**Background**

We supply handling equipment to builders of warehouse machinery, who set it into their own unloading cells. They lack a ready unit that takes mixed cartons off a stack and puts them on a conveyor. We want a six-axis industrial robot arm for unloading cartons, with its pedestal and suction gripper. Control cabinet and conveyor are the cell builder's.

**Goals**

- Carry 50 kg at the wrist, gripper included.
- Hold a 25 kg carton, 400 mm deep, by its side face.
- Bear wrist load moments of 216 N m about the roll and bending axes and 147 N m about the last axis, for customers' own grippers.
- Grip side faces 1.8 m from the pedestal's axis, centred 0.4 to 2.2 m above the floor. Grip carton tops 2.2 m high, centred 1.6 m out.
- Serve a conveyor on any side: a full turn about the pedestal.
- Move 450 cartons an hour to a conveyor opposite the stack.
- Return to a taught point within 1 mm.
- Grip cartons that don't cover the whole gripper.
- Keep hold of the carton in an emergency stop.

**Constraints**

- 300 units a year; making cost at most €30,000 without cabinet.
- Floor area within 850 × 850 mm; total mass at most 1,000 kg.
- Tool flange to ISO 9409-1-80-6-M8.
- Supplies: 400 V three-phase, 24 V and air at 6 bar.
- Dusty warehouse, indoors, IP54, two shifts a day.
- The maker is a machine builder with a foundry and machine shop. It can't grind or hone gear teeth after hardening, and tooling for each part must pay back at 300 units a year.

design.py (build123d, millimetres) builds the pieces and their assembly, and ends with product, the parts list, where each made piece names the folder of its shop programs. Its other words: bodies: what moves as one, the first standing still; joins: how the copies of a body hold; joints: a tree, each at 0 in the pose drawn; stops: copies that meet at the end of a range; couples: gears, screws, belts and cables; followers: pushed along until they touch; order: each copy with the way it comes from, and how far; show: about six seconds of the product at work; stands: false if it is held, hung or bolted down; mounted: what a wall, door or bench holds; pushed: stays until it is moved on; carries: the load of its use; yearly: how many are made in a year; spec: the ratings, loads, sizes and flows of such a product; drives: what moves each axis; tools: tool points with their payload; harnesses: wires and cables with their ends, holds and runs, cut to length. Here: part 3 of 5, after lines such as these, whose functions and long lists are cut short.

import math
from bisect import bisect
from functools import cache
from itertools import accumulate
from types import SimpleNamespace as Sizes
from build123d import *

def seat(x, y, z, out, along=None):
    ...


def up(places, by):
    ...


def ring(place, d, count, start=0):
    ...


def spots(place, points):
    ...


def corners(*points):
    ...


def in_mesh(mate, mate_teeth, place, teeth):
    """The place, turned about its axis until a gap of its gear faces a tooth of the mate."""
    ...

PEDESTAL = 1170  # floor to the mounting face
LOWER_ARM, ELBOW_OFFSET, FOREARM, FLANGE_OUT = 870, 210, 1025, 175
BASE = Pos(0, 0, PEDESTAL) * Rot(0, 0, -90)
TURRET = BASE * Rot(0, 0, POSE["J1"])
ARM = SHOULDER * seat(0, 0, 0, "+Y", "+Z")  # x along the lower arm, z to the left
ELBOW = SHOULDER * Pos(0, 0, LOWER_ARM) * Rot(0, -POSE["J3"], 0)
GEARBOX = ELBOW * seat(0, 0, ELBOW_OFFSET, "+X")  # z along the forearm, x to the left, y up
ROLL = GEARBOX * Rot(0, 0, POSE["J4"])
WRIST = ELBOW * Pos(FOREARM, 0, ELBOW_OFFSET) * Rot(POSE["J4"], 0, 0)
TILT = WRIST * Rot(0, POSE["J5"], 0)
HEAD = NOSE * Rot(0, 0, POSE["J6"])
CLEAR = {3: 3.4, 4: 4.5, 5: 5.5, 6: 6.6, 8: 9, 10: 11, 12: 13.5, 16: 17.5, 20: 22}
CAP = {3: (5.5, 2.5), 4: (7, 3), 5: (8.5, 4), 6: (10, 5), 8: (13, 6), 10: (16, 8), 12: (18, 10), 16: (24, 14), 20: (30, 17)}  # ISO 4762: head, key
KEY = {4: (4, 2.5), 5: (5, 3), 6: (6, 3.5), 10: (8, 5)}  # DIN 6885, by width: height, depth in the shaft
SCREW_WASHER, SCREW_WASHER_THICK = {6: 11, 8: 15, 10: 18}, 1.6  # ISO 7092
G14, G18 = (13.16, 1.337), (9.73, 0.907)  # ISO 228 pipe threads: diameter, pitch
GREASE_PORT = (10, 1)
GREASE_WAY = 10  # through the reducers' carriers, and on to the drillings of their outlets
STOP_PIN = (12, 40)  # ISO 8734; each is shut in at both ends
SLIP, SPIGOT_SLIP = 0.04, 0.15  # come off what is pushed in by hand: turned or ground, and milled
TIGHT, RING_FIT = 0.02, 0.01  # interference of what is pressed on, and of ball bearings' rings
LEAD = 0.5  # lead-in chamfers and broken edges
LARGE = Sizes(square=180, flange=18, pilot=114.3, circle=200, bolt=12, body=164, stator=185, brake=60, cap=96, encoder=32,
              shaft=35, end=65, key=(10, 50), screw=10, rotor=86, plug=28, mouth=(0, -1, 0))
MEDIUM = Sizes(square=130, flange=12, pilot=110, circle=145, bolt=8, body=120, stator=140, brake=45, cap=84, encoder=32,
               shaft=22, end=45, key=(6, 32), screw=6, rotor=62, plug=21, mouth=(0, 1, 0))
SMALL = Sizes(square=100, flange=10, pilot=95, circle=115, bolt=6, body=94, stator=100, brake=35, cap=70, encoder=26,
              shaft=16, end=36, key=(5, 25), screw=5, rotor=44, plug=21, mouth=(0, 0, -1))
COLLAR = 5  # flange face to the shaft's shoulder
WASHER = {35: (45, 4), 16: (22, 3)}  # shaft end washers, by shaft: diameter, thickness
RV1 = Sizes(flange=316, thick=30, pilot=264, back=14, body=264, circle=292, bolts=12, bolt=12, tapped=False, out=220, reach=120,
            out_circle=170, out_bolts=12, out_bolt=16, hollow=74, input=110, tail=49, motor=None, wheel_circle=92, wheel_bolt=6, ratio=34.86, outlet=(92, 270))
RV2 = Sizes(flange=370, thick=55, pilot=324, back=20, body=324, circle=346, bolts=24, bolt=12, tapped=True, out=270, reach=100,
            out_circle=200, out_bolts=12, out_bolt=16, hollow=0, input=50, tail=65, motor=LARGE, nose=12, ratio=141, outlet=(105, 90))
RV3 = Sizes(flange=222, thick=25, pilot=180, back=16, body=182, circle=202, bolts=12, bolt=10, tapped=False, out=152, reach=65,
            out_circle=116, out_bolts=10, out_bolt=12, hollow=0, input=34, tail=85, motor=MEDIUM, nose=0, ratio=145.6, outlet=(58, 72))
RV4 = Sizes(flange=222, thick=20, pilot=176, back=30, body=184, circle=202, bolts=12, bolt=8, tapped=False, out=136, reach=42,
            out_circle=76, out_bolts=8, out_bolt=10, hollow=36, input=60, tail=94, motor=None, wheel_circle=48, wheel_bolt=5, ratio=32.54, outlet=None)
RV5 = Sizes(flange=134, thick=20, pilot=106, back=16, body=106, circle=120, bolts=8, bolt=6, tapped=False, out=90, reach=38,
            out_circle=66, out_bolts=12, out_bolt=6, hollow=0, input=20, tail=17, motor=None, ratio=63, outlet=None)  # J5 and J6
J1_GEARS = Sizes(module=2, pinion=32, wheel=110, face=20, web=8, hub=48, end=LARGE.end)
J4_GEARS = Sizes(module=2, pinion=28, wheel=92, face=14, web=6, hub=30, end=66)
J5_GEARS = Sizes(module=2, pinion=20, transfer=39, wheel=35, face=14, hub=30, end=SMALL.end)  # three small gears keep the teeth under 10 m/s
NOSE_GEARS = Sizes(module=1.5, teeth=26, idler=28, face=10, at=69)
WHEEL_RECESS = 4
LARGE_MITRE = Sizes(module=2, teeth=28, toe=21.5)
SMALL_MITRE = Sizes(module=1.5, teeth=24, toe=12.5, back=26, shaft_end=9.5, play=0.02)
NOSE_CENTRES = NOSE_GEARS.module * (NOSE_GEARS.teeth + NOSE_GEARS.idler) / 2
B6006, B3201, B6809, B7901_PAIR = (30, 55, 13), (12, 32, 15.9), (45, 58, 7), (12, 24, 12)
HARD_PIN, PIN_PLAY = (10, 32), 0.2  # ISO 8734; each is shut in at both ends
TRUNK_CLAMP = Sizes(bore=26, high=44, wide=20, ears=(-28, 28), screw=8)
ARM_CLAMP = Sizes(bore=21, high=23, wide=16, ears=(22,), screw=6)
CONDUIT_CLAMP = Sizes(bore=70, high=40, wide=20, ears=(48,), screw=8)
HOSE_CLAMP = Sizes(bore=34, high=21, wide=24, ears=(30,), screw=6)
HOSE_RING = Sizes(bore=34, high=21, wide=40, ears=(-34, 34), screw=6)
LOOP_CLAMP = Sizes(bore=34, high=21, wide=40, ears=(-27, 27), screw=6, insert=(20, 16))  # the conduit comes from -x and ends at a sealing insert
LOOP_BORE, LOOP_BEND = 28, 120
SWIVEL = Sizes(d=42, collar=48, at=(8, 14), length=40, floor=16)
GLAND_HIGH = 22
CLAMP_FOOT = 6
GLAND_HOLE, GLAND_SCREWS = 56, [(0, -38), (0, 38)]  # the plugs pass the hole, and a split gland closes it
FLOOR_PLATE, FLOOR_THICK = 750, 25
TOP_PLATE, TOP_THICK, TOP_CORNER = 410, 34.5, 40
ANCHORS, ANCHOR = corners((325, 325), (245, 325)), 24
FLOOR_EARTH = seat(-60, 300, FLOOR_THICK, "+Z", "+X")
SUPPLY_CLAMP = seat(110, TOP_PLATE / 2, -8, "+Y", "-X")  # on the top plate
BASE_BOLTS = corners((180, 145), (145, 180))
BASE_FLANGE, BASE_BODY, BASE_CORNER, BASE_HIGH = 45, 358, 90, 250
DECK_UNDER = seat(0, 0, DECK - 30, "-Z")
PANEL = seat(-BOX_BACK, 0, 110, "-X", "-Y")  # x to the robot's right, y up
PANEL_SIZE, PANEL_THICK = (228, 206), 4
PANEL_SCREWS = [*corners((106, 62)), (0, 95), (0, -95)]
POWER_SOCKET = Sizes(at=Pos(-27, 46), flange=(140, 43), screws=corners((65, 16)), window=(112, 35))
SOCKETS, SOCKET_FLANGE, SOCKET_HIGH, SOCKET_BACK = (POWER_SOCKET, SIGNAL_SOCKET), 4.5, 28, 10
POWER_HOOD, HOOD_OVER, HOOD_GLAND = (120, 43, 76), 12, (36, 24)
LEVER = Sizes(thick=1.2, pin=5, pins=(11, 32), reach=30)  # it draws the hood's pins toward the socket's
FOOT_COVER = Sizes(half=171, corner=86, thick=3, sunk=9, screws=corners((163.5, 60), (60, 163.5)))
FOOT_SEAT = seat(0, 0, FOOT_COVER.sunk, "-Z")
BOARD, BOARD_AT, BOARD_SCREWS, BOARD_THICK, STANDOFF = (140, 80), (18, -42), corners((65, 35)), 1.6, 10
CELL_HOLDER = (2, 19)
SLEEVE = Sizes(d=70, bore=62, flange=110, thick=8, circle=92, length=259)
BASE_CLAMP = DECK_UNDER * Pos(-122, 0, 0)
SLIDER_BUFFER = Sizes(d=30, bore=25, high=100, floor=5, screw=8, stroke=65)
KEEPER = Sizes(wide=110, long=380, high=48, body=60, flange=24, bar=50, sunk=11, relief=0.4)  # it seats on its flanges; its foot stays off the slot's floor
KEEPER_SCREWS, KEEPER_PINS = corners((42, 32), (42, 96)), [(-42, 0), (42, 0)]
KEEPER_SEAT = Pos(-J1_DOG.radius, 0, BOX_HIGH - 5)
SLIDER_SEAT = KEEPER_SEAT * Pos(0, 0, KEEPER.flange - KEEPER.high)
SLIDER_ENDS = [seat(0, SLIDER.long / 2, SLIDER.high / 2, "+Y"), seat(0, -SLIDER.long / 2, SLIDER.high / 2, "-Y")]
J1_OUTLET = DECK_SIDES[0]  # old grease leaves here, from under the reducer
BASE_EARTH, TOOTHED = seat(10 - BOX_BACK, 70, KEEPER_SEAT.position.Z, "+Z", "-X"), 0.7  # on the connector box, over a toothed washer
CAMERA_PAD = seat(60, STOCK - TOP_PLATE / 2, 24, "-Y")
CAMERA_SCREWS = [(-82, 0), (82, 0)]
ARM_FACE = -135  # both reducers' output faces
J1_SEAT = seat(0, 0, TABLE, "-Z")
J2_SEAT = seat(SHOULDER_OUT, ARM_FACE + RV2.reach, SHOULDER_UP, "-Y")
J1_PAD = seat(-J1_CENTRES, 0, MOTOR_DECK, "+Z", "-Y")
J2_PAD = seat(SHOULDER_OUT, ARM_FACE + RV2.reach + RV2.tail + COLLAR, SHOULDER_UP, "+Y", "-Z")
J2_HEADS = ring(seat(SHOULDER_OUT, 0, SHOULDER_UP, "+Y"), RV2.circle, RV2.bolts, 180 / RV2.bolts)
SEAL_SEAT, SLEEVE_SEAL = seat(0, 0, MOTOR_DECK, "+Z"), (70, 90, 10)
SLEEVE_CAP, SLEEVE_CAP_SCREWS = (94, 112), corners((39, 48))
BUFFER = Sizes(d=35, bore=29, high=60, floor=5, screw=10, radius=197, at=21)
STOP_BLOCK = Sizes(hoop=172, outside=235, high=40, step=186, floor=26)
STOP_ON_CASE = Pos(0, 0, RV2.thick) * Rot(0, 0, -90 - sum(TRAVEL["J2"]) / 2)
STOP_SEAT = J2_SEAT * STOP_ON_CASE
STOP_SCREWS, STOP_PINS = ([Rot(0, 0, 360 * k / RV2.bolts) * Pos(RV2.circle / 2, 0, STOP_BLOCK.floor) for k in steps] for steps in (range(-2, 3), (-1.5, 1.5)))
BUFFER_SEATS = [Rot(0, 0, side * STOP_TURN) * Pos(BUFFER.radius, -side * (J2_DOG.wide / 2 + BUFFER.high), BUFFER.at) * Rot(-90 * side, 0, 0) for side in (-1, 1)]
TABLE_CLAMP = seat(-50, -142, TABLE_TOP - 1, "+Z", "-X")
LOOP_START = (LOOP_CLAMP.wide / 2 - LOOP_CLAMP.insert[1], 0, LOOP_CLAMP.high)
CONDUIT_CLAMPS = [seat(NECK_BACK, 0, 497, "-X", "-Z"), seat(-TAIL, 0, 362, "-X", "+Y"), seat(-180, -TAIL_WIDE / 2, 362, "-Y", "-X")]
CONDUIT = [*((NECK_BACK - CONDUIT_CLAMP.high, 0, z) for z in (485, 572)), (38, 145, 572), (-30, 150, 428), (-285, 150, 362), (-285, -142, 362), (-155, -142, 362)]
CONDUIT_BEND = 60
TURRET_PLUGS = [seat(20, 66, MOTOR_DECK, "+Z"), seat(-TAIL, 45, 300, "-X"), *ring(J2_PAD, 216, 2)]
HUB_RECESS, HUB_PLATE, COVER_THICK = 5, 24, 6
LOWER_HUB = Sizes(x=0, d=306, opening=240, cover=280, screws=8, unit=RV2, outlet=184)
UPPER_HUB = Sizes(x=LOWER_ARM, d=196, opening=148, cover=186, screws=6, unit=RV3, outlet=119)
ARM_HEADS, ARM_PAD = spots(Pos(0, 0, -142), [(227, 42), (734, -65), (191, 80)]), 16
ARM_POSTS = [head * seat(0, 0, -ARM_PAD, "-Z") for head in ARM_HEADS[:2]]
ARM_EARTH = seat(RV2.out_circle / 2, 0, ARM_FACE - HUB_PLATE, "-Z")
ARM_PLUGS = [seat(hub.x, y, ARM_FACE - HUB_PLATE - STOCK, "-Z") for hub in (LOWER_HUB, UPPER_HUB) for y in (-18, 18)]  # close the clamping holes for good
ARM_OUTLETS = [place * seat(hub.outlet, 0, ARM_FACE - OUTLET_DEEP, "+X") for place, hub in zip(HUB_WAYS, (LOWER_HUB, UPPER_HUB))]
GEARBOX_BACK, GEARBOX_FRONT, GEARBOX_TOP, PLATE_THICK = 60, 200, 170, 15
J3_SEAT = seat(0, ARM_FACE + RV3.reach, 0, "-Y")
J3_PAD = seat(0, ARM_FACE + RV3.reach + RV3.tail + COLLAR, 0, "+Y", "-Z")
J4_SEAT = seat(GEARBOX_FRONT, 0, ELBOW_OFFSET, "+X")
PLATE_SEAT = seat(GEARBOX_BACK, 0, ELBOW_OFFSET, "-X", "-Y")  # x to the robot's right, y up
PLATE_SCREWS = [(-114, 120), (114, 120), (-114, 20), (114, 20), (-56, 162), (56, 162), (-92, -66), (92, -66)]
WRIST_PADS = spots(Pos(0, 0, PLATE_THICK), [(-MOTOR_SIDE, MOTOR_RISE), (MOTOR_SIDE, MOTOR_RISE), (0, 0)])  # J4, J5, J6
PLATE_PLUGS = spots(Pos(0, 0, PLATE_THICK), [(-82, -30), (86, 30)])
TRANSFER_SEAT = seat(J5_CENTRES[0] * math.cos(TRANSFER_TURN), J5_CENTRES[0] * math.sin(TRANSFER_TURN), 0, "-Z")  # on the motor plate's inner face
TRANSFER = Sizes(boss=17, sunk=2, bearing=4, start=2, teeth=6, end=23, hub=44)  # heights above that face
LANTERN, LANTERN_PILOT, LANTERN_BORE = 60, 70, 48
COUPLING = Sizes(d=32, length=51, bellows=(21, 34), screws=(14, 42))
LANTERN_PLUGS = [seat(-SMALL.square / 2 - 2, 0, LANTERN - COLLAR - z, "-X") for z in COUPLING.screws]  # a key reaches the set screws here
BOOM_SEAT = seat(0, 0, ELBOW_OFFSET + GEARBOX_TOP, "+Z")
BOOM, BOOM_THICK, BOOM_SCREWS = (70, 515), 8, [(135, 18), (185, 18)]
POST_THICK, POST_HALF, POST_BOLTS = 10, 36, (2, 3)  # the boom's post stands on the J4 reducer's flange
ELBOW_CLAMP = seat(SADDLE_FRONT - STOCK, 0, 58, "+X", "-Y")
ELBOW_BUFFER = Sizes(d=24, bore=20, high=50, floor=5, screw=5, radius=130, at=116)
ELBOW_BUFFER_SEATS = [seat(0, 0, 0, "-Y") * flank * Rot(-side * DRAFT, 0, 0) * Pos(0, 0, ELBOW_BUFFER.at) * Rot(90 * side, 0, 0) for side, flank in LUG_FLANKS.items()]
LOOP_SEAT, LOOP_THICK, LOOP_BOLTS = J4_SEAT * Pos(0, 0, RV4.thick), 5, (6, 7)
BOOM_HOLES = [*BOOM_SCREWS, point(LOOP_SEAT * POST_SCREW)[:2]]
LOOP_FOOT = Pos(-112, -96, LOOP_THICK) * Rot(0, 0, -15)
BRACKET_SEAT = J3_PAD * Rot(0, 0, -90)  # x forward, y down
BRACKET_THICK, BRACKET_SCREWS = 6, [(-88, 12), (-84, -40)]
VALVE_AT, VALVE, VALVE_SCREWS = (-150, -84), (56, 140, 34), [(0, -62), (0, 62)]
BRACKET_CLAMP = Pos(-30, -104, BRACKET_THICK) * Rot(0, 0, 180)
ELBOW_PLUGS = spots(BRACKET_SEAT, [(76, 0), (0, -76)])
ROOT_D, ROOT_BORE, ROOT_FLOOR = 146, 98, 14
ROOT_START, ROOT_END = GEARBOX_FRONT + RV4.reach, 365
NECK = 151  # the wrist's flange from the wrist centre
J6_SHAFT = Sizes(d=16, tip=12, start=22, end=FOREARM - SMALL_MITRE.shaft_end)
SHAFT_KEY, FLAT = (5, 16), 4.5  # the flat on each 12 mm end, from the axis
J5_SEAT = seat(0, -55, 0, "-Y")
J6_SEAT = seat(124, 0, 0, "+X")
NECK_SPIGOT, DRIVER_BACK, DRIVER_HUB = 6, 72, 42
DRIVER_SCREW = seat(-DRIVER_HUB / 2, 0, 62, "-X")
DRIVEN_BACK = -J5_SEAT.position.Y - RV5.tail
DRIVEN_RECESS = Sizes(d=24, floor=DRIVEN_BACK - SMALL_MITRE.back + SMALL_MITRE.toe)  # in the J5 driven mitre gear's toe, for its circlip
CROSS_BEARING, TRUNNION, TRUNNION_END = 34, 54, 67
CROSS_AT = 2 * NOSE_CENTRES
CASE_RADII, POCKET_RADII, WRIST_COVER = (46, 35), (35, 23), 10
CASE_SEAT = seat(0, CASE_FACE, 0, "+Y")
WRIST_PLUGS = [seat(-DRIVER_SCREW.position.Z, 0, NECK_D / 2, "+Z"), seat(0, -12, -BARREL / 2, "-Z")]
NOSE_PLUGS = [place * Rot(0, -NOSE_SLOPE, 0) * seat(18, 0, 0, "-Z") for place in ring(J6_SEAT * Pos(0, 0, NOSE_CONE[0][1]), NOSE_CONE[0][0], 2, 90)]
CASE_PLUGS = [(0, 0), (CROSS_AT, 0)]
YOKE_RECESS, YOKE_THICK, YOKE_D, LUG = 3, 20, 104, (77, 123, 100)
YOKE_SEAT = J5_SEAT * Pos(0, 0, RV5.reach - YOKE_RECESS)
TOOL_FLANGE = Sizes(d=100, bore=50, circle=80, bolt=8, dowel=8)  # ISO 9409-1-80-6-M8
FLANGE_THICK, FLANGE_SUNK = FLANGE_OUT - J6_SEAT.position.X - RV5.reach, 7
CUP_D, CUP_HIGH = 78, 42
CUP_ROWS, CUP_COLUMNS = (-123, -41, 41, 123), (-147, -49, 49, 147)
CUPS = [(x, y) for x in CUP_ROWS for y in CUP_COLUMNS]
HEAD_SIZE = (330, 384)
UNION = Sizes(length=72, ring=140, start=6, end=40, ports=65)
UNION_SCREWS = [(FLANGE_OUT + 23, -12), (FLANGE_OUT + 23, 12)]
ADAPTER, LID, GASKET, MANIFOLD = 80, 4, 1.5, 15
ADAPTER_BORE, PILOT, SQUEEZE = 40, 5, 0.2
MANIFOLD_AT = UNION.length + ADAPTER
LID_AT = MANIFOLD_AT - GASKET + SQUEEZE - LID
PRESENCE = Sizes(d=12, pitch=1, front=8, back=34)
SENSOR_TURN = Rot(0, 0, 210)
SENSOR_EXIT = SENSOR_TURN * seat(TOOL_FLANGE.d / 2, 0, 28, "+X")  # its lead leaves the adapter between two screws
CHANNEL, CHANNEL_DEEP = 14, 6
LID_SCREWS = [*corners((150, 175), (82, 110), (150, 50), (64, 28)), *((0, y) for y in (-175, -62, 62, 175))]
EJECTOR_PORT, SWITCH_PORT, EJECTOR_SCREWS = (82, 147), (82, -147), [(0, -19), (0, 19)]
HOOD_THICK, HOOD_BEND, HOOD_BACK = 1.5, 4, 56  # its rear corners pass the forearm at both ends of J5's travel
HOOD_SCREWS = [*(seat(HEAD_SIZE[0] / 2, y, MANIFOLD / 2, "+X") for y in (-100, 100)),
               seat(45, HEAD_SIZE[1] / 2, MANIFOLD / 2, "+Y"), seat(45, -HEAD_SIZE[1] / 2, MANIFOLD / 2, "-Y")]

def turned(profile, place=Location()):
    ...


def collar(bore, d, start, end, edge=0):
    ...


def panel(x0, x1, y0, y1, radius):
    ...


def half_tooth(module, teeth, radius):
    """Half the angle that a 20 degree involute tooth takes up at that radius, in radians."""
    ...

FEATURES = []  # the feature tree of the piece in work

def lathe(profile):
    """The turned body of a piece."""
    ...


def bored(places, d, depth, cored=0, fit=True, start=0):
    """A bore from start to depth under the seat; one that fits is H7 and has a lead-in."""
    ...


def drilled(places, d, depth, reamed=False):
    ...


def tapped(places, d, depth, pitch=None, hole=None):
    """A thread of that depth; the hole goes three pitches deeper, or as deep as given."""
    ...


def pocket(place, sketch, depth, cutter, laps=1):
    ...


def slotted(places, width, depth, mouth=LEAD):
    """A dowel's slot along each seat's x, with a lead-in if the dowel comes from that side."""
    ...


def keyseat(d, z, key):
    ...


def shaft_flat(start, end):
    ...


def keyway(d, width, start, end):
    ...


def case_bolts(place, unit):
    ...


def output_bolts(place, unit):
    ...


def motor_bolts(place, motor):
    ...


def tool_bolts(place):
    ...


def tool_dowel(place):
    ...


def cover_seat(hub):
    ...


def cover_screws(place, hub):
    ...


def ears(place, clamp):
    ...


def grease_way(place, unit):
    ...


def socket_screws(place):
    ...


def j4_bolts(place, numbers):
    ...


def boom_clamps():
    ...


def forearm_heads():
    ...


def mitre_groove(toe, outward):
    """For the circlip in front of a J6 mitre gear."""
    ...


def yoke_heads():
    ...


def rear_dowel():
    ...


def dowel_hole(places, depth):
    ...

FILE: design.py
def make_head_adapter():
    pilot = TOOL_FLANGE.bore - SLIP
    with BuildPart() as adapter:
        lathe([(ADAPTER_BORE, -PILOT, LEAD), (pilot, -PILOT, LEAD), (pilot, 0), (TOOL_FLANGE.d, 0, LEAD), (TOOL_FLANGE.d, ADAPTER, LEAD),
               (pilot, ADAPTER), (pilot, ADAPTER + PILOT - 1, LEAD), (ADAPTER_BORE, ADAPTER + PILOT - 1, LEAD)])
        drilled(tool_bolts(Pos(0, 0, ADAPTER)), CLEAR[8], ADAPTER + 1)
        dowel_hole(tool_dowel(Pos(0, 0, ADAPTER)), 7.5)
        slotted(rear_dowel(), TOOL_FLANGE.dowel + SLIP, 7.5)  # the pilot centres it on the rotary union
        drilled([SENSOR_EXIT], 18, (TOOL_FLANGE.d - ADAPTER_BORE) / 2 + 4)
    return adapter.part


def channels():  # the air passages
    with BuildSketch() as sketch:
        with Locations(*[(0, y) for y in CUP_COLUMNS[::3]]):
            SlotCenterToCenter(2 * CUP_ROWS[-1], CHANNEL)
        with Locations(*[(x, 0) for x in CUP_ROWS[::3]]):
            SlotCenterToCenter(2 * CUP_COLUMNS[-1], CHANNEL, rotation=90)
        with Locations(*corners((CUP_ROWS[2], (CUP_COLUMNS[2] + CUP_COLUMNS[3]) / 2))):
            SlotCenterToCenter(CUP_COLUMNS[3] - CUP_COLUMNS[2], CHANNEL, rotation=90)
    return sketch.sketch


def ejector_screws():
    return [(EJECTOR_PORT[0] + x, EJECTOR_PORT[1] + y) for x, y in EJECTOR_SCREWS]


def from_behind(z, points):
    return [seat(x, y, z, "-Z") for x, y in points]


def hood_screws():
    return [turn * screw for turn in (Location(), Rot(0, 0, 180)) for screw in HOOD_SCREWS]


def make_manifold():
    front = Pos(0, 0, MANIFOLD)
    with BuildPart() as manifold:
        with BuildSketch():
            RectangleRounded(*HEAD_SIZE, 6)
        extrude(amount=MANIFOLD)
        pocket(seat(0, 0, 0, "-Z"), channels(), CHANNEL_DEEP, 12)
        tapped(from_behind(0, LID_SCREWS + ejector_screws()), 5, 9)
        bored([seat(0, 0, 0, "-Z")], TOOL_FLANGE.bore, PILOT)
        dowel_hole(rear_dowel(), 9.5)
        tapped([front], PRESENCE.d, MANIFOLD - PILOT + 2, PRESENCE.pitch)
        tapped(spots(front, CUPS), G14[0], MANIFOLD - CHANNEL_DEEP + 3, G14[1], MANIFOLD)
        drilled(tool_bolts(front), CLEAR[8], MANIFOLD + 1)
        tapped(hood_screws(), 4, 10)
    return manifold.part


def lid_outline():
    with BuildSketch() as sketch:
        RectangleRounded(HEAD_SIZE[0] - 2, HEAD_SIZE[1] - 2, 6)
        Circle(TOOL_FLANGE.d / 2 + 0.5, mode=Mode.SUBTRACT)
        with Locations(*LID_SCREWS, *ejector_screws()):
            Circle(CLEAR[5] / 2, mode=Mode.SUBTRACT)
        with Locations(EJECTOR_PORT):
            Circle(CHANNEL / 2, mode=Mode.SUBTRACT)
    return sketch.sketch

def make_manifold_lid():
    with BuildPart() as lid:
        extrude(lid_outline(), LID)
        tapped([Pos(*SWITCH_PORT, LID)], G18[0], LID + 2, G18[1])
    return lid.part


def make_manifold_gasket():
    with BuildPart() as gasket:
        extrude(lid_outline(), GASKET)
        with Locations(SWITCH_PORT):
            Hole(CHANNEL / 2)
    return gasket.part


def make_head_hood():  # one half
    (x, y), t, r = (v / 2 for v in HEAD_SIZE), HOOD_THICK, HOOD_BEND
    deep = MANIFOLD_AT + MANIFOLD - HOOD_BACK

    def flange(reach):
        with BuildSketch() as section:
            Polygon((reach - r - 1, 0), (reach + t, 0), (reach + t, deep), (reach, deep), (reach, t), (reach - r - 1, t), align=None)
            fillet(section.vertices().sort_by_distance((reach, t, 0))[0], r)
            fillet(section.vertices().sort_by_distance((reach + t, 0, 0))[0], r + t)
            chamfer(section.vertices().sort_by_distance((reach + t, deep, 0))[0], LEAD)
        return section.sketch.face()

    rim = Pos(0, 0, deep) * panel(-r, x + t, -y - t, y + t, r).face().outer_wire()
    FEATURES.append(Sizes(kind="broken", places=[Pos(0, 0, deep)], rim=rim, edges=rim.edges().filter_by(lambda edge: edge.center().X > 0), behind=False))
    with BuildPart() as hood:
        with BuildSketch():
            with Locations((0.5, 0)):
                Rectangle(x - r - 0.5, 2 * (y - r), align=(Align.MIN, Align.CENTER))
            Circle(TOOL_FLANGE.d / 2 + 2, mode=Mode.SUBTRACT)
        extrude(amount=t)
        extrude(Plane.XZ * flange(x), y - r, both=True)
        mirror(extrude(Plane.YZ.offset(0.5) * flange(y), x - r - 0.5, dir=(1, 0, 0)), Plane.XZ)
        with Locations((0, 0, MANIFOLD_AT - HOOD_BACK)), Locations(*up(HOOD_SCREWS, t / 2)):
            Cylinder(CLEAR[4] / 2 + 0.25, 2 * t, mode=Mode.SUBTRACT)
    return hood.part


def make_battery_board():
    with BuildPart() as board:
        with BuildSketch():
            Rectangle(*BOARD)
            with Locations(*BOARD_SCREWS):
                Circle(1.6, mode=Mode.SUBTRACT)
            with Locations(CELL_HOLDER), Locations((2.75, 6), (49.25, -6)):  # the cell holder's pegs
                Circle(1.3, mode=Mode.SUBTRACT)
        extrude(amount=BOARD_THICK)
    return board.part


# ---------------------------------------------------------------- bought: servo motors


def motor_section(motor):
    with BuildSketch() as sketch:
        Rectangle(motor.body, motor.body)
        across = motor.circle - CAP[motor.bolt][0] - 3
        Rectangle(across, across, rotation=45, mode=Mode.INTERSECT)
        fillet(sketch.vertices(), motor.body / 8)
    return sketch.sketch


def socket(x, z, mouth, reach):
    return Plane((x, 0, z), (1, 0, 0), mouth).location * Pos(0, 0, reach)


def power_socket(motor):
    return socket((motor.body + motor.plug) / 2 + 2, 28 - motor.stator, motor.mouth, motor.plug)


def encoder_socket(motor):
    back = -motor.stator - motor.brake - motor.encoder
    return socket(18, back, motor.mouth, 8) * Rot(0, 0, 90) if motor is SMALL else socket(motor.cap / 2 + 9, back + motor.encoder / 2, motor.mouth, 16)


def make_motor_stator(motor):
    journal, socket_at = motor.shaft + 5.1, power_socket(motor)
    with BuildPart() as stator:
        with BuildSketch():
            RectangleRounded(motor.square, motor.square, motor.square / 9)
            with Locations(*motor_bolts(Location(), motor)):
                Circle(CLEAR[motor.bolt] / 2, mode=Mode.SUBTRACT)
        extrude(amount=-motor.flange)
        extrude(motor_section(motor), -motor.stator)
        chamfer(stator.edges().group_by(Axis.Z)[0], 1)
        add(collar(0, motor.pilot - SLIP, -1, 3, LEAD))
        with Locations(socket_at * Pos(-2, 0, -motor.plug)):
            Box(motor.plug + 4, motor.plug + 4, motor.plug + 4)
        add(socket_at * collar(0, motor.plug - 4, -motor.plug, 0))
        add(turned([(0, 3), (journal, 3), (journal, -20), (motor.rotor + 2, -20), (motor.rotor + 2, 20 - motor.stator), (journal, 20 - motor.stator),
                    (journal, -motor.stator), (0, -motor.stator)]), mode=Mode.SUBTRACT)
    return stator.part


def motor_key(motor):
    return (COLLAR + motor.end) / 2


def make_motor_rotor(motor):
    journal, tip, rear = motor.shaft + 5, motor.end - 0.5, 20.05 - motor.stator
    with BuildPart() as rotor:
        add(turned([(0, tip), (motor.shaft - 0.02, tip, LEAD), (motor.shaft - 0.02, COLLAR), (journal, COLLAR), (journal, -20.05), (journal + 8, -20.05),
                    (journal + 8, -26), (motor.rotor, -26), (motor.rotor, rear + 6), (journal + 8, rear + 6), (journal + 8, rear), (journal, rear),
                    (journal, 1 - motor.stator - motor.brake), (0, 1 - motor.stator - motor.brake)]))
        keyseat(motor.shaft, motor_key(motor), motor.key)
        tapped([Pos(0, 0, tip)], motor.screw, 3 * motor.screw)
    return rotor.part


def make_motor_brake(motor):
    with BuildPart() as brake:
        extrude(Pos(0, 0, -motor.stator) * motor_section(motor), -motor.brake)
        fillet(brake.edges().group_by(Axis.Z)[0], 5)
        add(collar(0, motor.shaft + 6, -motor.stator - motor.brake, 0), mode=Mode.SUBTRACT)
    return brake.part


def make_motor_encoder(motor):
    start = -motor.stator - motor.brake
    with BuildPart() as encoder:
        add(turned([(0, start), (motor.cap, start), (motor.cap - 3, start - motor.encoder, -5), (0, start - motor.encoder)]))
        add(encoder_socket(motor) * collar(0, 12, -16, 0))
        if motor is not SMALL:
            with Locations(encoder_socket(motor) * Pos(-4, 0, -16)):
                Box(24, 18, 18)
    return encoder.part


# ---------------------------------------------------------------- bought: cycloidal reducers
# Cranks, lobed discs and spur gears are one piece with the carrier


def main_bearings(unit):
    """Bore, outside and width of the two angular contact bearings, and where they start."""
    wide = round(unit.out / 10)
    return unit.out - wide, unit.out + wide, wide, (10 - unit.back, unit.reach - 14 - wide)


def make_reducer_case(unit):
    _, race, wide, starts = main_bearings(unit)
    nose = unit.reach - 6
    with BuildPart() as case:
        add(turned([(unit.out + 1, -unit.back), (unit.pilot - SLIP, -unit.back, 1), (unit.pilot - SLIP, 0), (unit.flange, 0, LEAD), (unit.flange, unit.thick, LEAD),
                    (unit.body, unit.thick), (unit.body, nose, 1), (unit.out + 10, nose), (unit.out + 10, nose - 6), (unit.out + 1, nose - 6)]))
        add([collar(0, race, z, z + wide) for z in starts], mode=Mode.SUBTRACT)
        if unit.tapped:
            tapped(case_bolts(Rot(180, 0, 0), unit), unit.bolt, unit.thick)
            drilled([STOP_ON_CASE * pin for pin in up(STOP_PINS, -STOP_BLOCK.floor)], STOP_PIN[0], STOP_PIN[1] / 2 + PIN_PLAY)
        else:
            drilled(case_bolts(Pos(0, 0, unit.thick), unit), CLEAR[unit.bolt], unit.thick)
    return case.part


def carrier_thread(unit):
    return 1.5 * unit.out_bolt + 6


def make_reducer_carrier(unit):
    bore, _, wide, starts = main_bearings(unit)
    with BuildPart() as carrier:
        add(collar(unit.hollow, unit.out - SLIP, 7 - unit.back, unit.reach, LEAD))
        with Locations(*ring(Pos(0, 0, 4 - unit.back), (unit.out + unit.input) / 2, 3)):  # spur gears on the crankshafts
            Cylinder((unit.out - unit.input) / 4 - 1, 6)
        add([collar(bore - 0.1, unit.out + 2, z - 0.05, z + wide + 0.05) for z in starts], mode=Mode.SUBTRACT)
        add(collar(0, unit.input + 0.1, -unit.back, unit.reach if unit.motor else 12.5), mode=Mode.SUBTRACT)
        if not unit.motor:
            add(collar(0, unit.input + 10.1, -0.05, 8.05), mode=Mode.SUBTRACT)  # the input shaft's bearings
        tapped(output_bolts(Pos(0, 0, unit.reach), unit), unit.out_bolt, carrier_thread(unit), hole=carrier_thread(unit) + 1)
        if unit.outlet:
            drilled(grease_way(Pos(0, 0, unit.reach), unit), GREASE_WAY, unit.reach + unit.back)
    return carrier.part


def make_reducer_input(unit):
    motor = unit.motor
    with BuildPart() as shaft:
        if motor:
            add(collar(CLEAR[motor.screw], unit.input, -unit.tail, unit.nose, LEAD))
            bored([seat(0, 0, -unit.tail, "-Z")], motor.shaft, motor.end - COLLAR + 1)
            keyway(motor.shaft, motor.key[0], -unit.tail, motor.end - COLLAR - unit.tail)
        else:
            add([collar(unit.hollow, unit.input - SLIP, -unit.tail, 12, LEAD), collar(unit.input - 2, unit.input + 10, 0, 8)])
            if unit.hollow:
                tapped(wheel_bolts(unit), unit.wheel_bolt, 15)
            else:
                apex = -unit.tail - SMALL_MITRE.back
                add(collar(0, J6_SHAFT.tip, apex + SMALL_MITRE.shaft_end, 0, LEAD))
                mitre_groove(apex + SMALL_MITRE.toe, -1)
                shaft_flat(apex + SMALL_MITRE.shaft_end, -unit.tail)
    return shaft.part


def wheel_bolts(unit):
    return ring(seat(0, 0, -unit.tail, "-Z"), unit.wheel_circle, 6)


def make_main_bearing(unit):
    bore, race, wide, _ = main_bearings(unit)
    return collar(bore, race, 0, wide, LEAD)


def make_lip_seal(shaft, d, wide):
    return turned([(shaft - 1, 0), (shaft + 2, 0), (shaft + 3, wide - 2), (d - 3, wide - 2), (d - 3, 0), (d + 0.2, 0, LEAD), (d + 0.2, wide), (shaft + 1, wide),
                   (shaft + 1, 2), (shaft - 1, 1)])


# ---------------------------------------------------------------- bought: gears, bearings, fasteners


def make_mitre_gear(gear, bore, hub, back, play=0, recess=None):
    m, pitch, root2 = gear.module, gear.module * gear.teeth / 2, math.sqrt(2)

    def teeth_at(z):
        """The teeth of the back cone's spur gear, drawn in toward the apex."""
        points = []
        for k in range(gear.teeth):
            for side, rise in ((-1, -1.25), (-1, -0.5), (-1, 0.2), (-1, 1), (1, 1), (1, 0.2), (1, -0.5), (1, -1.25)):
                r, along = pitch + rise * m / root2, pitch - rise * m / root2
                turn = 2 * math.pi * k / gear.teeth + side * root2 * half_tooth(m, gear.teeth * root2, r * root2)
                points.append((r * z / along * math.cos(turn), r * z / along * math.sin(turn), z))
        return Wire.make_polygon(points)

    heel = pitch + 1.5 * m
    with BuildPart() as mitre:
        add(Solid.make_loft([teeth_at(gear.toe), teeth_at(heel)], ruled=True))
        add(turned([(2 * (pitch - 2 * m), pitch + 2 * m), (2 * (pitch + 2 * m), pitch - 2 * m), (3 * pitch, pitch + 2 * m)]), mode=Mode.SUBTRACT)
        add(turned([(0, heel), (hub, heel), (hub, back, 2), (0, back)]))
        with BuildSketch(Plane.XY.offset(back)):
            Circle((bore + play) / 2)
            if bore == J6_SHAFT.tip:
                split(bisect_by=Plane.YZ.offset(FLAT), keep=Keep.BOTTOM)
        extrude(amount=-back, mode=Mode.SUBTRACT)
        if recess:
            add(collar(0, recess.d, 0, recess.floor), mode=Mode.SUBTRACT)
        if bore != J6_SHAFT.tip:
            keyway(bore, SHAFT_KEY[0], gear.toe, back)
            tapped([DRIVER_SCREW], 5, 7)
    return mitre.part


def coupling_screws():
    return [seat(-COUPLING.d / 2, 0, z, "-X") for z in COUPLING.screws]


def make_coupling():  # its bellows is drawn as a plain waist
    (start, end), d = COUPLING.bellows, COUPLING.d
    with BuildPart() as coupling:
        add(turned([(SMALL.shaft, 0, LEAD), (d, 0, LEAD), (d, start), (d - 4, start), (d - 4, end), (d, end), (d, COUPLING.length, LEAD),
                    (SMALL.shaft, COUPLING.length, LEAD), (SMALL.shaft, end), (d - 8, end), (d - 8, start), (SMALL.shaft, start)]))
        tapped(coupling_screws(), 5, 10)
        keyway(SMALL.shaft, SMALL.key[0], 0, COUPLING.length)
    return coupling.part


def make_outer_ring(bore, d, wide):
    mid, ball = (bore + d) / 2, (d - bore) * 0.28
    return turned([(mid + ball * 0.6, 0), (d + RING_FIT, 0, LEAD), (d + RING_FIT, wide, LEAD), (mid + ball * 0.6, wide), (mid + ball * 0.6, wide * 0.8 + 0.03),
                   (mid + ball + 0.06, wide * 0.8 + 0.03), (mid + ball + 0.06, wide * 0.2 - 0.03), (mid + ball * 0.6, wide * 0.2 - 0.03)])


def make_inner_ring(bore, d, wide):  # with its balls
    mid, ball = (bore + d) / 2, (d - bore) * 0.28
    return turned([(bore - RING_FIT, 0, LEAD), (mid - ball * 0.6, 0), (mid - ball * 0.6, wide * 0.2), (mid + ball, wide * 0.2), (mid + ball, wide * 0.8),
                   (mid - ball * 0.6, wide * 0.8), (mid - ball * 0.6, wide), (bore - RING_FIT, wide, LEAD)])


def make_needle_bearing(bore, d, wide):
    return collar(bore + 0.06, d + TIGHT, 0, wide, 0.3)


def make_thrust_washer(bore, d, thick):
    return collar(bore + 0.1, d, 0, thick)


def make_sealing_ring(shaft, d, wide):
    return turned([(shaft - 0.6, 0), (shaft + 1, 0), (shaft + 2, wide - 1), (d - 2, wide - 1), (d - 2, 0), (d + 0.2, 0), (d + 0.2, wide, LEAD), (shaft + 0.6, wide),
                   (shaft - 0.6, 0.5)])


def make_steady_bush(bore, d, long):
    return collar(bore + 0.06, d, -long / 2, long / 2, 0.3)


def make_circlip(bore, d, thick):
    with BuildPart() as clip:
        add(collar(bore, d, 0, thick))
        with Locations((-d / 2, 0, 0)):
            Box(d - bore + 4, 5, 3 * thick, mode=Mode.SUBTRACT)
    return clip.part


def make_dowel(d, length):
    return collar(0, d, 0, length, LEAD)


def make_end_washer(motor):
    d, thick = WASHER[motor.shaft]
    return collar(CLEAR[motor.screw], d, 0, thick, 0.3)


def make_key(width, length):
    high, deep = KEY[width]
    with BuildPart() as key:
        with BuildSketch(Plane.XY.offset(-deep)):
            SlotOverall(length - 0.1, width)
        extrude(amount=high)
    return key.part


def with_socket(profile, top, key, depth):
    with BuildPart() as part:
        add(turned(profile))
        with BuildSketch(Plane.XY.offset(top)):
            RegularPolygon(key / 2, 6, major_radius=False)
        extrude(amount=-depth, mode=Mode.SUBTRACT)
    return part.part


@cache
def make_screw(d, length):
    head, key = CAP[d]
    return with_socket([(0, -length), (d, -length, d / 12), (d, 0), (head, 0), (head, d, d / 10), (0, d)], d, key, d * 0.55)


@cache
def make_washer_screw(d, length):
    (head, key), washer, t = CAP[d], SCREW_WASHER[d], SCREW_WASHER_THICK
    return with_socket([(0, t - length), (d, t - length, d / 12), (d, 0), (washer, 0), (washer, t), (head, t), (head, t + d, d / 10), (0, t + d)], t + d, key, d * 0.55)


def make_set_screw(length):
    return with_socket([(0, -length), (5, -length, 0.7), (5, 0), (0, 0)], 0, 2.5, 3)


def make_flush_plug():  # its taper is left out
    return with_socket([(0, -8), (GREASE_PORT[0], -8, LEAD), (GREASE_PORT[0], 0), (0, 0)], 0, 5, 4)


def make_grease_plug():
    return with_socket([(0, -8), (GREASE_PORT[0], -8, LEAD), (GREASE_PORT[0], 0), (14, 0), (14, 3, LEAD), (0, 3)], 3, 5, 5)


def with_hexagon(profile, flats, start, end):
    with BuildPart() as part:
        with BuildSketch(Plane.XY.offset(start)):
            RegularPolygon(flats / 2, 6, major_radius=False)
            if profile[0][0]:
                Circle(profile[0][0] / 2, mode=Mode.SUBTRACT)
        extrude(amount=end - start)
        add(turned(profile))
    return part.part


def make_anchor():  # without its 200 mm in the floor
    return with_hexagon([(0, -FLOOR_THICK), (ANCHOR, -FLOOR_THICK), (ANCHOR, 0), (44, 0), (44, 4), (ANCHOR, 4), (ANCHOR, 32, 2), (0, 32)], 36, 4, 25)


def make_earth_stud():  # with its collar and nut
    return with_hexagon([(0, -10), (6, -10, LEAD), (6, 0), (14, 0), (14, 4), (6, 4), (6, 14, LEAD), (0, 14)], 10, 5.2, 10)


def make_toothed_washer():  # pressed flat
    return collar(6.4, 11, -TOOTHED, 0)


def make_standoff():
    return with_hexagon([(3, 0), (5, 0), (5, STANDOFF), (3, STANDOFF)], 5.5, 0, STANDOFF)


def make_gland(holes=()):  # its two halves are drawn as one
    start, end = SWIVEL.at
    with BuildPart() as gland:
        with BuildSketch():
            RectangleRounded(GLAND_HOLE + 10, 90, 20)
            with Locations(*GLAND_SCREWS):
                Circle(CLEAR[5] / 2, mode=Mode.SUBTRACT)
        extrude(amount=CLAMP_FOOT)
        add(turned([(0, 0), (GLAND_HOLE + 2, 0), (GLAND_HOLE, GLAND_HIGH, -3), (0, GLAND_HIGH)]))
        for x, y, d in holes:
            with Locations((x, y)):
                Hole(d / 2)
        if not holes:
            add([collar(0, SWIVEL.d + 0.2, 0, GLAND_HIGH), collar(0, SWIVEL.collar + 0.4, start - 0.1, end + 0.1)], mode=Mode.SUBTRACT)
    return gland.part


def make_gland_swivel():
    (start, end), d = SWIVEL.at, SWIVEL.d
    return turned([(LOOP_BORE, 1, -3), (d, 1), (d, start), (SWIVEL.collar, start), (SWIVEL.collar, end), (d, end), (d, SWIVEL.length, 1),
                   (LOOP_CLAMP.bore, SWIVEL.length), (LOOP_CLAMP.bore, SWIVEL.floor), (LOOP_BORE, SWIVEL.floor)])


def make_air_inlet():
    return with_hexagon([(5, -20), (16, -20, LEAD), (16, 0), (15, 0), (15, 16, 1), (5, 16)], 19, 0, 5)


def make_air_inlet_nut():
    return with_hexagon([(16, 0), (18, 0), (18, 2.5), (16, 2.5)], 19, 0, 2.5)


# ---------------------------------------------------------------- bought: cable fittings, air, sensors


def make_clamp(clamp):
    with BuildPart() as part:
        with BuildSketch(Plane.YZ):
            with Locations((0, clamp.high)):
                Circle(clamp.bore / 2 + 3)
            Rectangle(clamp.bore * 0.6, clamp.high, align=(Align.CENTER, Align.MIN))
            for y in clamp.ears:
                Rectangle(abs(y) + 8, CLAMP_FOOT, align=(Align.MIN if y > 0 else Align.MAX, Align.MIN))
        extrude(amount=clamp.wide / 2, both=True)
        if clamp is HOSE_RING:  # its crown takes the knocks
            add(turned([(0, -20), (54, -20, -12), (54, 20, -12), (0, 20)], seat(0, 0, clamp.high + 16, "+X")))
        axis = seat(0, 0, clamp.high, "+X")
        if clamp is LOOP_CLAMP:
            add([axis * collar(0, clamp.bore, -clamp.wide, LOOP_START[0]), axis * collar(0, clamp.insert[0], 0, clamp.wide)], mode=Mode.SUBTRACT)
        else:
            add(axis * collar(0, clamp.bore, -clamp.wide, clamp.wide), mode=Mode.SUBTRACT)
        if clamp.ears:
            drilled(ears(Pos(0, 0, CLAMP_FOOT), clamp), CLEAR[clamp.screw], CLAMP_FOOT)
        else:
            tapped([Rot(180, 0, 0)], clamp.screw, 11)
    return part.part


def conduit_path(points=CONDUIT, bend=CONDUIT_BEND):
    with BuildLine() as path:
        FilletPolyline(*map(tuple, points), radius=bend)
    return path.wire()


def make_conduit(path, d, bore):  # its corrugations are left out
    with BuildPart() as conduit:
        with BuildSketch(Plane(path @ 0, z_dir=path % 0)):
            Circle(d / 2)
            Circle(bore / 2, mode=Mode.SUBTRACT)
        sweep(path=path)
    return conduit.part


def make_loop_conduit(points):
    return make_conduit(conduit_path(points, LOOP_BEND), LOOP_CLAMP.bore, LOOP_BORE)


def lever_pins(z):
    reach = POWER_HOOD[0] / 2 + 3
    return seat(0, 0, z, "+X") * collar(0, LEVER.pin, -reach, reach, LEAD)


def make_locking_lever():
    half, t = POWER_HOOD[0] / 2, LEVER.thick
    with BuildPart() as lever:
        with BuildSketch(Plane.XY.offset(5)):
            add(panel(-half - t, half + t, -20, LEVER.reach + t, 3 + t))
            add(panel(-half, half, -30, LEVER.reach, 3), mode=Mode.SUBTRACT)
            split(bisect_by=Plane.XZ.offset(8), keep=Keep.BOTTOM)
        extrude(amount=sum(LEVER.pins) - 10)
        with BuildSketch(Plane.YZ), Locations(*[(-5, z) for z in LEVER.pins]):
            SlotCenterToCenter(10, LEVER.pin)
        extrude(amount=half + t, both=True, mode=Mode.SUBTRACT)
    return lever.part


def make_panel_socket(size):
    with BuildPart() as part:
        with BuildSketch():
            RectangleRounded(*size.flange, 4)
            with Locations(*size.screws):
                Circle(CLEAR[4] / 2, mode=Mode.SUBTRACT)
        extrude(amount=SOCKET_FLANGE)
        with BuildSketch(Plane.XY.offset(-SOCKET_BACK)):
            RectangleRounded(size.window[0] - 1, size.window[1] - 1, 4)
        extrude(amount=SOCKET_BACK + SOCKET_HIGH)
        if size is POWER_SOCKET:
            add(lever_pins(LEVER.pins[0]))
    return part.part


def make_power_plug():
    (d, high), top = HOOD_GLAND, POWER_HOOD[2]
    with BuildPart() as hood:
        add([housing(POWER_HOOD, 6), lever_pins(LEVER.pins[1] - SOCKET_HIGH + HOOD_OVER)])
        add(with_hexagon([(0, top), (d, top), (d, top + high, -5), (0, top + high)], d + 1, top, top + 10))
        with BuildSketch():
            RectangleRounded(*(side - 1 for side in POWER_SOCKET.window), 4)
        extrude(amount=HOOD_OVER, mode=Mode.SUBTRACT)
    return hood.part


def housing(size, radius, holes=(), screw=0):
    with BuildPart() as part:
        Box(*size, align=(Align.CENTER, Align.CENTER, Align.MIN))
        fillet(part.edges().filter_by(Axis.Z), radius)
        chamfer(part.edges().group_by(Axis.Z)[-1], 1)
        if holes:
            drilled(spots(Pos(0, 0, size[2]), holes), CLEAR[screw], size[2])
    return part.part


VALVE_PORTS = {"air in": Pos(12, -30, 46), "signals": seat(12, 0, 46, "+Z", "+Y"), "air out": Pos(-14, 20, 46), "sensor": seat(-14, 44, 46, "+Z", "+Y")}
UNION_PORTS = {"air": seat(-134, 36, -4, "-Z"), "signal": seat(-134, -36, -4, "-Z")}
ROTOR_PORTS = {"air": seat(0, 60, UNION.ports, "+Y"), "signal": seat(0, -60, UNION.ports, "-Y"), "presence": SENSOR_TURN * seat(60, 0, UNION.ports, "+X")}
EJECTOR, EJECTOR_INLET, SWITCH_SOCKET, CAMERA_SOCKET = (110, 50, 33), seat(-67, 0, 24, "-X"), seat(-22, 0, 28, "-X"), seat(-50, 32, 24, "+Y")
EJECTOR_SOCKET = seat(-35, 37, 20, "+Y")


def with_ports(body, ports, d=13):
    with BuildPart() as part:
        add([body, *(port * collar(0, d, -14, 0, 1) for port in ports)])
    return part.part


def make_valve():
    return with_ports(housing(VALVE, 8, VALVE_SCREWS, 6), VALVE_PORTS.values())


def make_ejector():
    return with_ports(housing(EJECTOR, 4, EJECTOR_SCREWS, 5), [EJECTOR_INLET, EJECTOR_SOCKET])


def make_vacuum_switch():
    return with_ports(with_hexagon([(0, -5), (G18[0], -5, LEAD), (G18[0], 0), (14, 0), (14, 8), (26, 8), (26, 38, 2), (0, 38)], 17, 0, 6), [SWITCH_SOCKET], 9)


def make_presence_sensor():  # with its lock nut
    return with_hexagon([(0, -PRESENCE.back), (PRESENCE.d, -PRESENCE.back, 1), (PRESENCE.d, PRESENCE.front, LEAD), (0, PRESENCE.front)], 17, 0, 4)


def make_camera():
    with BuildPart() as camera:
        add([housing((184, 30, 4), 6, CAMERA_SCREWS, 6), housing((144, 44, 48), 16)])
        with Locations(*[(x, 0, 48) for x in (-40, 12, 40)]):
            Cylinder(8, 4, mode=Mode.SUBTRACT)
    return with_ports(camera.part, [CAMERA_SOCKET], 12)


def union_screws():
    return [seat(YOKE_SEAT.position.Y - YOKE_THICK, y, x - FLANGE_OUT, "-X") for x, y in UNION_SCREWS]


def make_union_ring():
    with BuildPart() as part:
        add(collar(0, UNION.ring, UNION.start, UNION.end, 2))
        extrude(Pos(0, 0, UNION.start) * panel(YOKE_SEAT.position.Y - YOKE_THICK, -40, -46, 46, 5), UNION.end - UNION.start)
        with Locations(*[port * Pos(10, 0, -20) for port in UNION_PORTS.values()]):  # elbows, clear of the yoke's screws
            Box(40, 18, 18)
        add([collar(0, TOOL_FLANGE.d + 0.1, 0, UNION.length), collar(0, 112.1, 15.95, 30.05)], mode=Mode.SUBTRACT)
        tapped(union_screws(), 6, 12)
    return with_ports(part.part, UNION_PORTS.values())


def make_union_rotor():
    with BuildPart() as part:
        add([collar(30, TOOL_FLANGE.d, 0, UNION.length, LEAD), collar(30, TOOL_FLANGE.bore - SLIP, -5, 1, LEAD), collar(90, 112, 16, 30)])
        bored([Pos(0, 0, UNION.length)], TOOL_FLANGE.bore, 6)
        drilled(tool_bolts(Pos(0, 0, UNION.length)), CLEAR[8], UNION.length)
        drilled(rear_dowel(), TOOL_FLANGE.dowel + SLIP, 9)
        dowel_hole(tool_dowel(Pos(0, 0, UNION.length)), 9.5)
    return with_ports(part.part, ROTOR_PORTS.values(), 12)


def make_cup():
    return turned([(24, 11), (40, 11), (72, 20), (52, 30), (CUP_D, CUP_HIGH - 1.5), (CUP_D, CUP_HIGH), (CUP_D - 4, CUP_HIGH), (38, 31), (38, 29), (62, 20), (38, 14), (24, 14)])


def make_cup_stem():
    return with_hexagon([(6, -8), (G14[0], -8, 1), (G14[0], 0), (16, 0), (16, 6), (24, 6), (24, 14), (36, 14), (36, 28, 2), (6, 28)], 17, 0, 6)


# ---------------------------------------------------------------- where the pieces stand

FLIP = Rot(180, 0, 0)
COLUMN_AT = Pos(0, 0, FLOOR_THICK) * Rot(0, 0, 45)
PLATE = ELBOW * PLATE_SEAT
PANEL_AT = BASE * PANEL
BOARD_PLACE = PANEL_AT * Pos(*BOARD_AT, -STANDOFF) * Rot(0, 180, 0)
SOCKET_PLACES = [PANEL_AT * Pos(0, 0, PANEL_THICK) * size.at for size in SOCKETS]
POWER_PLUG = SOCKET_PLACES[0] * Pos(0, 0, SOCKET_HIGH - HOOD_OVER)
CAMERA_AT = BASE * CAMERA_PAD
EARTH_STUDS = up([BASE * BASE_EARTH, FLOOR_EARTH, ARM * ARM_EARTH], TOOTHED)
SLIDER_AT, KEEPER_AT = BASE * SLIDER_SEAT, BASE * KEEPER_SEAT
SLIDER_BUFFERS = [SLIDER_AT * end for end in SLIDER_ENDS]

REDUCERS = {"J1": TURRET * J1_SEAT, "J2": TURRET * J2_SEAT, "J3": ELBOW * J3_SEAT, "J4": ELBOW * J4_SEAT, "J5": WRIST * J5_SEAT, "J6": TILT * J6_SEAT}
CARRIERS = {"J1": BASE * J1_SEAT, "J2": ARM * seat(0, 0, ARM_FACE + RV2.reach, "-Z"), "J3": ARM * seat(LOWER_ARM, 0, ARM_FACE + RV3.reach, "-Z"),
            "J4": ROLL * Pos(0, 0, GEARBOX_FRONT), "J5": TILT * J5_SEAT, "J6": HEAD * Pos(0, 0, -FLANGE_THICK - RV5.reach)}

J1_WHEEL = REDUCERS["J1"] * Pos(0, 0, WHEEL_RECESS - RV1.tail) * FLIP
J4_WHEEL = REDUCERS["J4"] * Pos(0, 0, WHEEL_RECESS - RV4.tail) * FLIP
OUTER_SHAFT = ROLL * Rot(0, 0, -90)
J5_WHEEL = OUTER_SHAFT * Pos(0, 0, GEARBOX_BACK)
TRANSFER_AT = PLATE * TRANSFER_SEAT
TRANSFER_GEAR = in_mesh(J5_WHEEL, J5_GEARS.wheel, TRANSFER_AT, J5_GEARS.transfer)
J5_DRIVER = OUTER_SHAFT * Pos(0, 0, FOREARM) * FLIP
J5_DRIVEN = in_mesh(J5_DRIVER, LARGE_MITRE.teeth, WRIST * seat(0, 0, 0, "-Y"), LARGE_MITRE.teeth)
INNER_SHAFT = GEARBOX * Rot(0, 0, 180)
J6_DRIVER = INNER_SHAFT * Pos(0, 0, FOREARM) * FLIP
FIRST_CROSS = in_mesh(J6_DRIVER, SMALL_MITRE.teeth, WRIST * seat(0, 0, 0, "+Y"), SMALL_MITRE.teeth)
IDLER = in_mesh(FIRST_CROSS, NOSE_GEARS.teeth, TILT * seat(NOSE_CENTRES, NOSE_GEARS.at, 0, "+Y"), NOSE_GEARS.idler)
SECOND_CROSS = in_mesh(IDLER, NOSE_GEARS.idler, TILT * seat(CROSS_AT, 0, 0, "+Y"), NOSE_GEARS.teeth)
J6_DRIVEN = in_mesh(SECOND_CROSS, SMALL_MITRE.teeth, TILT * seat(CROSS_AT, 0, 0, "+X"), SMALL_MITRE.teeth)
CROSSES = [FIRST_CROSS, SECOND_CROSS]
CROSS_BEARINGS = [*up(CROSSES, CROSS_BEARING), TRANSFER_AT * Pos(0, 0, TRANSFER.bearing)]
J6_MITRES = [J6_DRIVER, *CROSSES, J6_DRIVEN]
MITRE_CLIPS = [*up(J6_MITRES, SMALL_MITRE.toe), J5_DRIVEN * Pos(0, 0, DRIVEN_RECESS.floor)]
IDLER_AXIS = TILT * seat(NOSE_CENTRES, 0, 0, "+Y")
WRIST_INPUTS = [J5_DRIVEN * Pos(0, 0, DRIVEN_BACK + RV5.tail), J6_DRIVEN * Pos(0, 0, SMALL_MITRE.back + RV5.tail)]
SHAFT_BEARINGS = [ROLL * Pos(0, 0, z) for z in (FOREARM - NECK + NECK_SPIGOT, FOREARM - DRIVER_BACK - B6006[2], GEARBOX_BACK - B6006[2])]
TRUNNION_AT = WRIST * seat(0, TRUNNION, 0, "+Y")

MOTOR_SIZES = {"J1": LARGE, "J2": LARGE, "J3": MEDIUM, "J4": SMALL, "J5": SMALL, "J6": SMALL}
MOTORS = {"J1": TURRET * J1_PAD * FLIP, "J2": TURRET * J2_PAD * FLIP, "J3": ELBOW * J3_PAD * FLIP, "J4": PLATE * WRIST_PADS[0] * Rot(0, 180, 0),
          "J5": PLATE * WRIST_PADS[1] * FLIP, "J6": PLATE * WRIST_PADS[2] * Pos(0, 0, LANTERN) * Rot(0, 180, 0)}
ROTORS = {**MOTORS, "J1": in_mesh(J1_WHEEL, J1_GEARS.wheel, MOTORS["J1"], J1_GEARS.pinion), "J4": in_mesh(J4_WHEEL, J4_GEARS.wheel, MOTORS["J4"], J4_GEARS.pinion),
          "J5": in_mesh(TRANSFER_GEAR, J5_GEARS.transfer, MOTORS["J5"], J5_GEARS.pinion), "J6": MOTORS["J6"] * Rot(0, 0, 180)}
SHAFT_ENDS = {axis: ROTORS[axis] * Pos(0, 0, gears.end) for axis, gears in (("J1", J1_GEARS), ("J4", J4_GEARS), ("J5", J5_GEARS))}
LARGE_AXES, SMALL_AXES = ("J1", "J2"), ("J4", "J5", "J6")

BUFFERS = [TURRET * STOP_SEAT * place for place in BUFFER_SEATS]
ELBOW_BUFFERS = [ELBOW * place for place in ELBOW_BUFFER_SEATS]
COVERS = [ARM * cover_seat(hub) for hub in (LOWER_HUB, UPPER_HUB)]
GLANDS = up([*COVERS, TURRET * SEAL_SEAT], COVER_THICK)
BRACKET = ELBOW * BRACKET_SEAT
VALVE_PLACE = BRACKET * Pos(*VALVE_AT, BRACKET_THICK)
YOKE = TILT * YOKE_SEAT

STAY = YOKE * Pos(0, 0, YOKE_THICK)
MANIFOLD_PLACE = HEAD * Pos(0, 0, MANIFOLD_AT)
EJECTOR_AT, SWITCH_AT = [HEAD * place for place in from_behind(LID_AT, [EJECTOR_PORT, SWITCH_PORT])]

DECK_CLAMP = BASE * BASE_CLAMP
ARM_CLAMPS = [ELBOW * ELBOW_CLAMP, BRACKET * BRACKET_CLAMP]
POST_CLAMPS = [ARM * post for post in ARM_POSTS]
HOSE_CLAMPS = [ELBOW * BOOM_SEAT * boom_clamps()[0], Pos(0, 0, PEDESTAL - TOP_THICK) * SUPPLY_CLAMP]
LOOP_CLAMPS = [TURRET * TABLE_CLAMP, ELBOW * LOOP_SEAT * LOOP_FOOT]
RING_PLACES = [ELBOW * BOOM_SEAT * place for place in boom_clamps()[1:]]
BODY_PLUGS = {"turret": [TURRET * p for p in TURRET_PLUGS], "lower arm": [ARM * p for p in ARM_PLUGS],
              "elbow": [*(ELBOW * p for p in ELBOW_PLUGS), *(PLATE * p for p in PLATE_PLUGS), *(PLATE * WRIST_PADS[2] * p for p in LANTERN_PLUGS)],
              "tilting body": spots(TILT * CASE_SEAT * Pos(0, 0, WRIST_COVER), CASE_PLUGS)}
PLUGS = [place for places in BODY_PLUGS.values() for place in places]
FLUSH_PLUGS = [*(WRIST * p for p in WRIST_PLUGS), *(TILT * p for p in NOSE_PLUGS), BASE * J1_OUTLET, *(ARM * p for p in ARM_OUTLETS)]


def on(frame, places):
    return [frame * place for place in places]


def clamp_screws(places, clamp):
    return up([hole for place in places for hole in ears(place, clamp)], CLAMP_FOOT)


def motor_screws(axis):
    return motor_bolts(MOTORS[axis] * Pos(0, 0, -MOTOR_SIZES[axis].flange) * FLIP, MOTOR_SIZES[axis])


def case_screws(axis, unit):
    return case_bolts(REDUCERS[axis] * Pos(0, 0, unit.thick), unit)


def hub_screws(hub):
    return output_bolts(ARM * seat(hub.x, 0, ARM_FACE - HUB_PLATE, "-Z"), hub.unit)


# Socket cap screws, class 12.9, fitted with thread locker as are the set screws: what they hold, the body that they move with, thread, length, seats
# On or in aluminium they are tightened to 12 N m (M6), 25 (M8) and 55 (M10): 11, 17 and 30 kN. Those that carry the load have a captive washer there.
WASHERED = ("J4 output", "forearm", "wrist", "J5 output", "yoke", "transfer gear", "head")
SCREWS = {
    "base": ("frame", 20, 70, spots(BASE * Pos(0, 0, BASE_FLANGE - 3), BASE_BOLTS)),
    "J1 output": ("frame", 16, 55, output_bolts(BASE * DECK_UNDER, RV1)),
    "sleeve": ("frame", 6, 16, ring(BASE * DECK_UNDER * Pos(0, 0, SLEEVE.thick), SLEEVE.circle, 4, 45)),
    "base clamp": ("frame", 8, 16, clamp_screws([DECK_CLAMP], TRUNK_CLAMP)),
    "base cover": ("frame", 5, 10, spots(BASE * FOOT_SEAT * Pos(0, 0, FOOT_COVER.thick), FOOT_COVER.screws)),
    "keeper": ("frame", 10, 30, spots(KEEPER_AT * Pos(0, 0, KEEPER.flange - KEEPER.sunk), KEEPER_SCREWS)),
    "slider buffers": ("J1 stop", SLIDER_BUFFER.screw, 16, up(SLIDER_BUFFERS, SLIDER_BUFFER.floor)),
    "panel": ("frame", 6, 12, spots(PANEL_AT * Pos(0, 0, PANEL_THICK), PANEL_SCREWS)),
    "sockets": ("frame", 4, 8, socket_screws(PANEL_AT * Pos(0, 0, PANEL_THICK + SOCKET_FLANGE))),
    "standoffs": ("frame", 3, 8, spots(PANEL_AT * Pos(*BOARD_AT, PANEL_THICK), BOARD_SCREWS)),
    "board": ("frame", 3, 6, spots(BOARD_PLACE * Pos(0, 0, BOARD_THICK), BOARD_SCREWS)),
    "camera": ("frame", 6, 12, spots(CAMERA_AT * Pos(0, 0, 4), CAMERA_SCREWS)),
    "supply clamp": ("frame", 6, 16, clamp_screws(HOSE_CLAMPS[1:], HOSE_CLAMP)),
    "J1 case": ("turret", 12, 45, case_screws("J1", RV1)),
    "J1 gear": ("J1 input", 6, 20, up(on(REDUCERS["J1"], wheel_bolts(RV1)), J1_GEARS.web)),
    "J1 motor": ("turret", 12, 35, motor_screws("J1")),
    "J1 shaft": ("J1 rotor", 10, 30, [SHAFT_ENDS["J1"] * Pos(0, 0, WASHER[LARGE.shaft][1])]),
    "J2 case": ("turret", 12, 55, on(TURRET, J2_HEADS)),
    "J2 motor": ("turret", 12, 35, motor_screws("J2")),
    "J2 shaft": ("J2 rotor", 10, 40, [REDUCERS["J2"] * Pos(0, 0, RV2.nose)]),
    "stops": ("turret", RV2.bolt, 45, on(TURRET * STOP_SEAT, STOP_SCREWS)),
    "buffers": ("turret", BUFFER.screw, 20, up(BUFFERS, BUFFER.floor)),
    "sleeve cap": ("turret", 5, 16, spots(GLANDS[2], SLEEVE_CAP_SCREWS)),
    "trunk gland": ("turret", 5, 10, spots(GLANDS[2] * Pos(0, 0, CLAMP_FOOT), GLAND_SCREWS)),
    "table clamp": ("turret", 6, 16, clamp_screws(LOOP_CLAMPS[:1], LOOP_CLAMP)),
    "conduit": ("turret", 8, 16, clamp_screws(on(TURRET, CONDUIT_CLAMPS), CONDUIT_CLAMP)),
    "J2 output": ("lower arm", 16, 50, hub_screws(LOWER_HUB)),
    "J3 output": ("lower arm", 12, 45, hub_screws(UPPER_HUB)),
    "arm clamps": ("lower arm", 6, 25, on(ARM, ARM_HEADS[:2])),
    "blank": ("lower arm", 6, 12, on(ARM, ARM_HEADS[2:])),
    "glands": ("lower arm", 5, 12, [hole for place in up(GLANDS[:2], CLAMP_FOOT) for hole in spots(place, GLAND_SCREWS)]),
    "covers": ("lower arm", 6, 16, up(cover_screws(COVERS[0], LOWER_HUB) + cover_screws(COVERS[1], UPPER_HUB), COVER_THICK)),
    "elbow buffers": ("elbow", ELBOW_BUFFER.screw, 12, up(ELBOW_BUFFERS, ELBOW_BUFFER.floor)),
    "J3 case": ("elbow", 10, 45, case_screws("J3", RV3)),
    "J3 motor": ("elbow", 8, 25, motor_screws("J3")),
    "J3 shaft": ("J3 rotor", 6, 60, [REDUCERS["J3"] * Pos(0, 0, RV3.nose)]),
    "J4 case": ("elbow", 8, 35, j4_bolts(ELBOW * LOOP_SEAT, [k for k in range(RV4.bolts) if k not in LOOP_BOLTS + POST_BOLTS])),
    "boom post": ("elbow", 8, 45, j4_bolts(ELBOW * LOOP_SEAT * Pos(0, 0, POST_THICK), POST_BOLTS)),
    "loop bracket": ("elbow", 8, 40, j4_bolts(ELBOW * LOOP_SEAT * Pos(0, 0, LOOP_THICK), LOOP_BOLTS)),
    "loop clamp": ("elbow", 6, 12, clamp_screws(LOOP_CLAMPS[1:], LOOP_CLAMP)),
    "J4 gear": ("J4 input", 5, 16, up(on(REDUCERS["J4"], wheel_bolts(RV4)), J4_GEARS.web)),
    "motor plate": ("elbow", 6, 25, spots(PLATE * Pos(0, 0, PLATE_THICK), PLATE_SCREWS)),
    "transfer gear": ("elbow", 8, 35, up(CROSS_BEARINGS[2:], B3201[2])),
    "J4 motor": ("elbow", 6, 20, motor_screws("J4")),
    "J5 motor": ("elbow", 6, 20, motor_screws("J5")),
    "J6 motor": ("elbow", 6, 80, motor_screws("J6")),
    "J4 shaft": ("J4 rotor", 5, 45, [SHAFT_ENDS["J4"] * Pos(0, 0, WASHER[SMALL.shaft][1])]),
    "J5 shaft": ("J5 rotor", 5, 16, [SHAFT_ENDS["J5"] * Pos(0, 0, WASHER[SMALL.shaft][1])]),
    "boom": ("elbow", 6, 16, spots(ELBOW * BOOM_SEAT * Pos(0, 0, BOOM_THICK), BOOM_HOLES)),
    "boom clamps": ("elbow", 6, 12, clamp_screws(HOSE_CLAMPS[:1], HOSE_CLAMP) + clamp_screws(RING_PLACES, HOSE_RING)),
    "elbow clamp": ("elbow", 6, 16, clamp_screws(ARM_CLAMPS[:1], ARM_CLAMP)),
    "bracket clamp": ("elbow", 6, 12, clamp_screws(ARM_CLAMPS[1:], ARM_CLAMP)),
    "bracket": ("elbow", 8, 16, spots(BRACKET * Pos(0, 0, BRACKET_THICK), BRACKET_SCREWS)),
    "valve": ("elbow", 6, 40, spots(VALVE_PLACE * Pos(0, 0, VALVE[2]), VALVE_SCREWS)),
    "J4 output": ("forearm", 10, 30, output_bolts(ROLL * Pos(0, 0, ROOT_START + ROOT_FLOOR), RV4)),
    "forearm": ("forearm", 8, 40, on(ROLL * Pos(0, 0, ROOT_END), forearm_heads()[0])),
    "wrist": ("forearm", 8, 35, on(ROLL * Pos(0, 0, ROOT_END), forearm_heads()[1])),
    "J5 case": ("forearm", 6, 30, case_screws("J5", RV5)),
    "J5 output": ("tilting body", 6, 20, on(YOKE, yoke_heads()[0])),
    "yoke": ("tilting body", 10, 40, on(YOKE, yoke_heads()[1])),
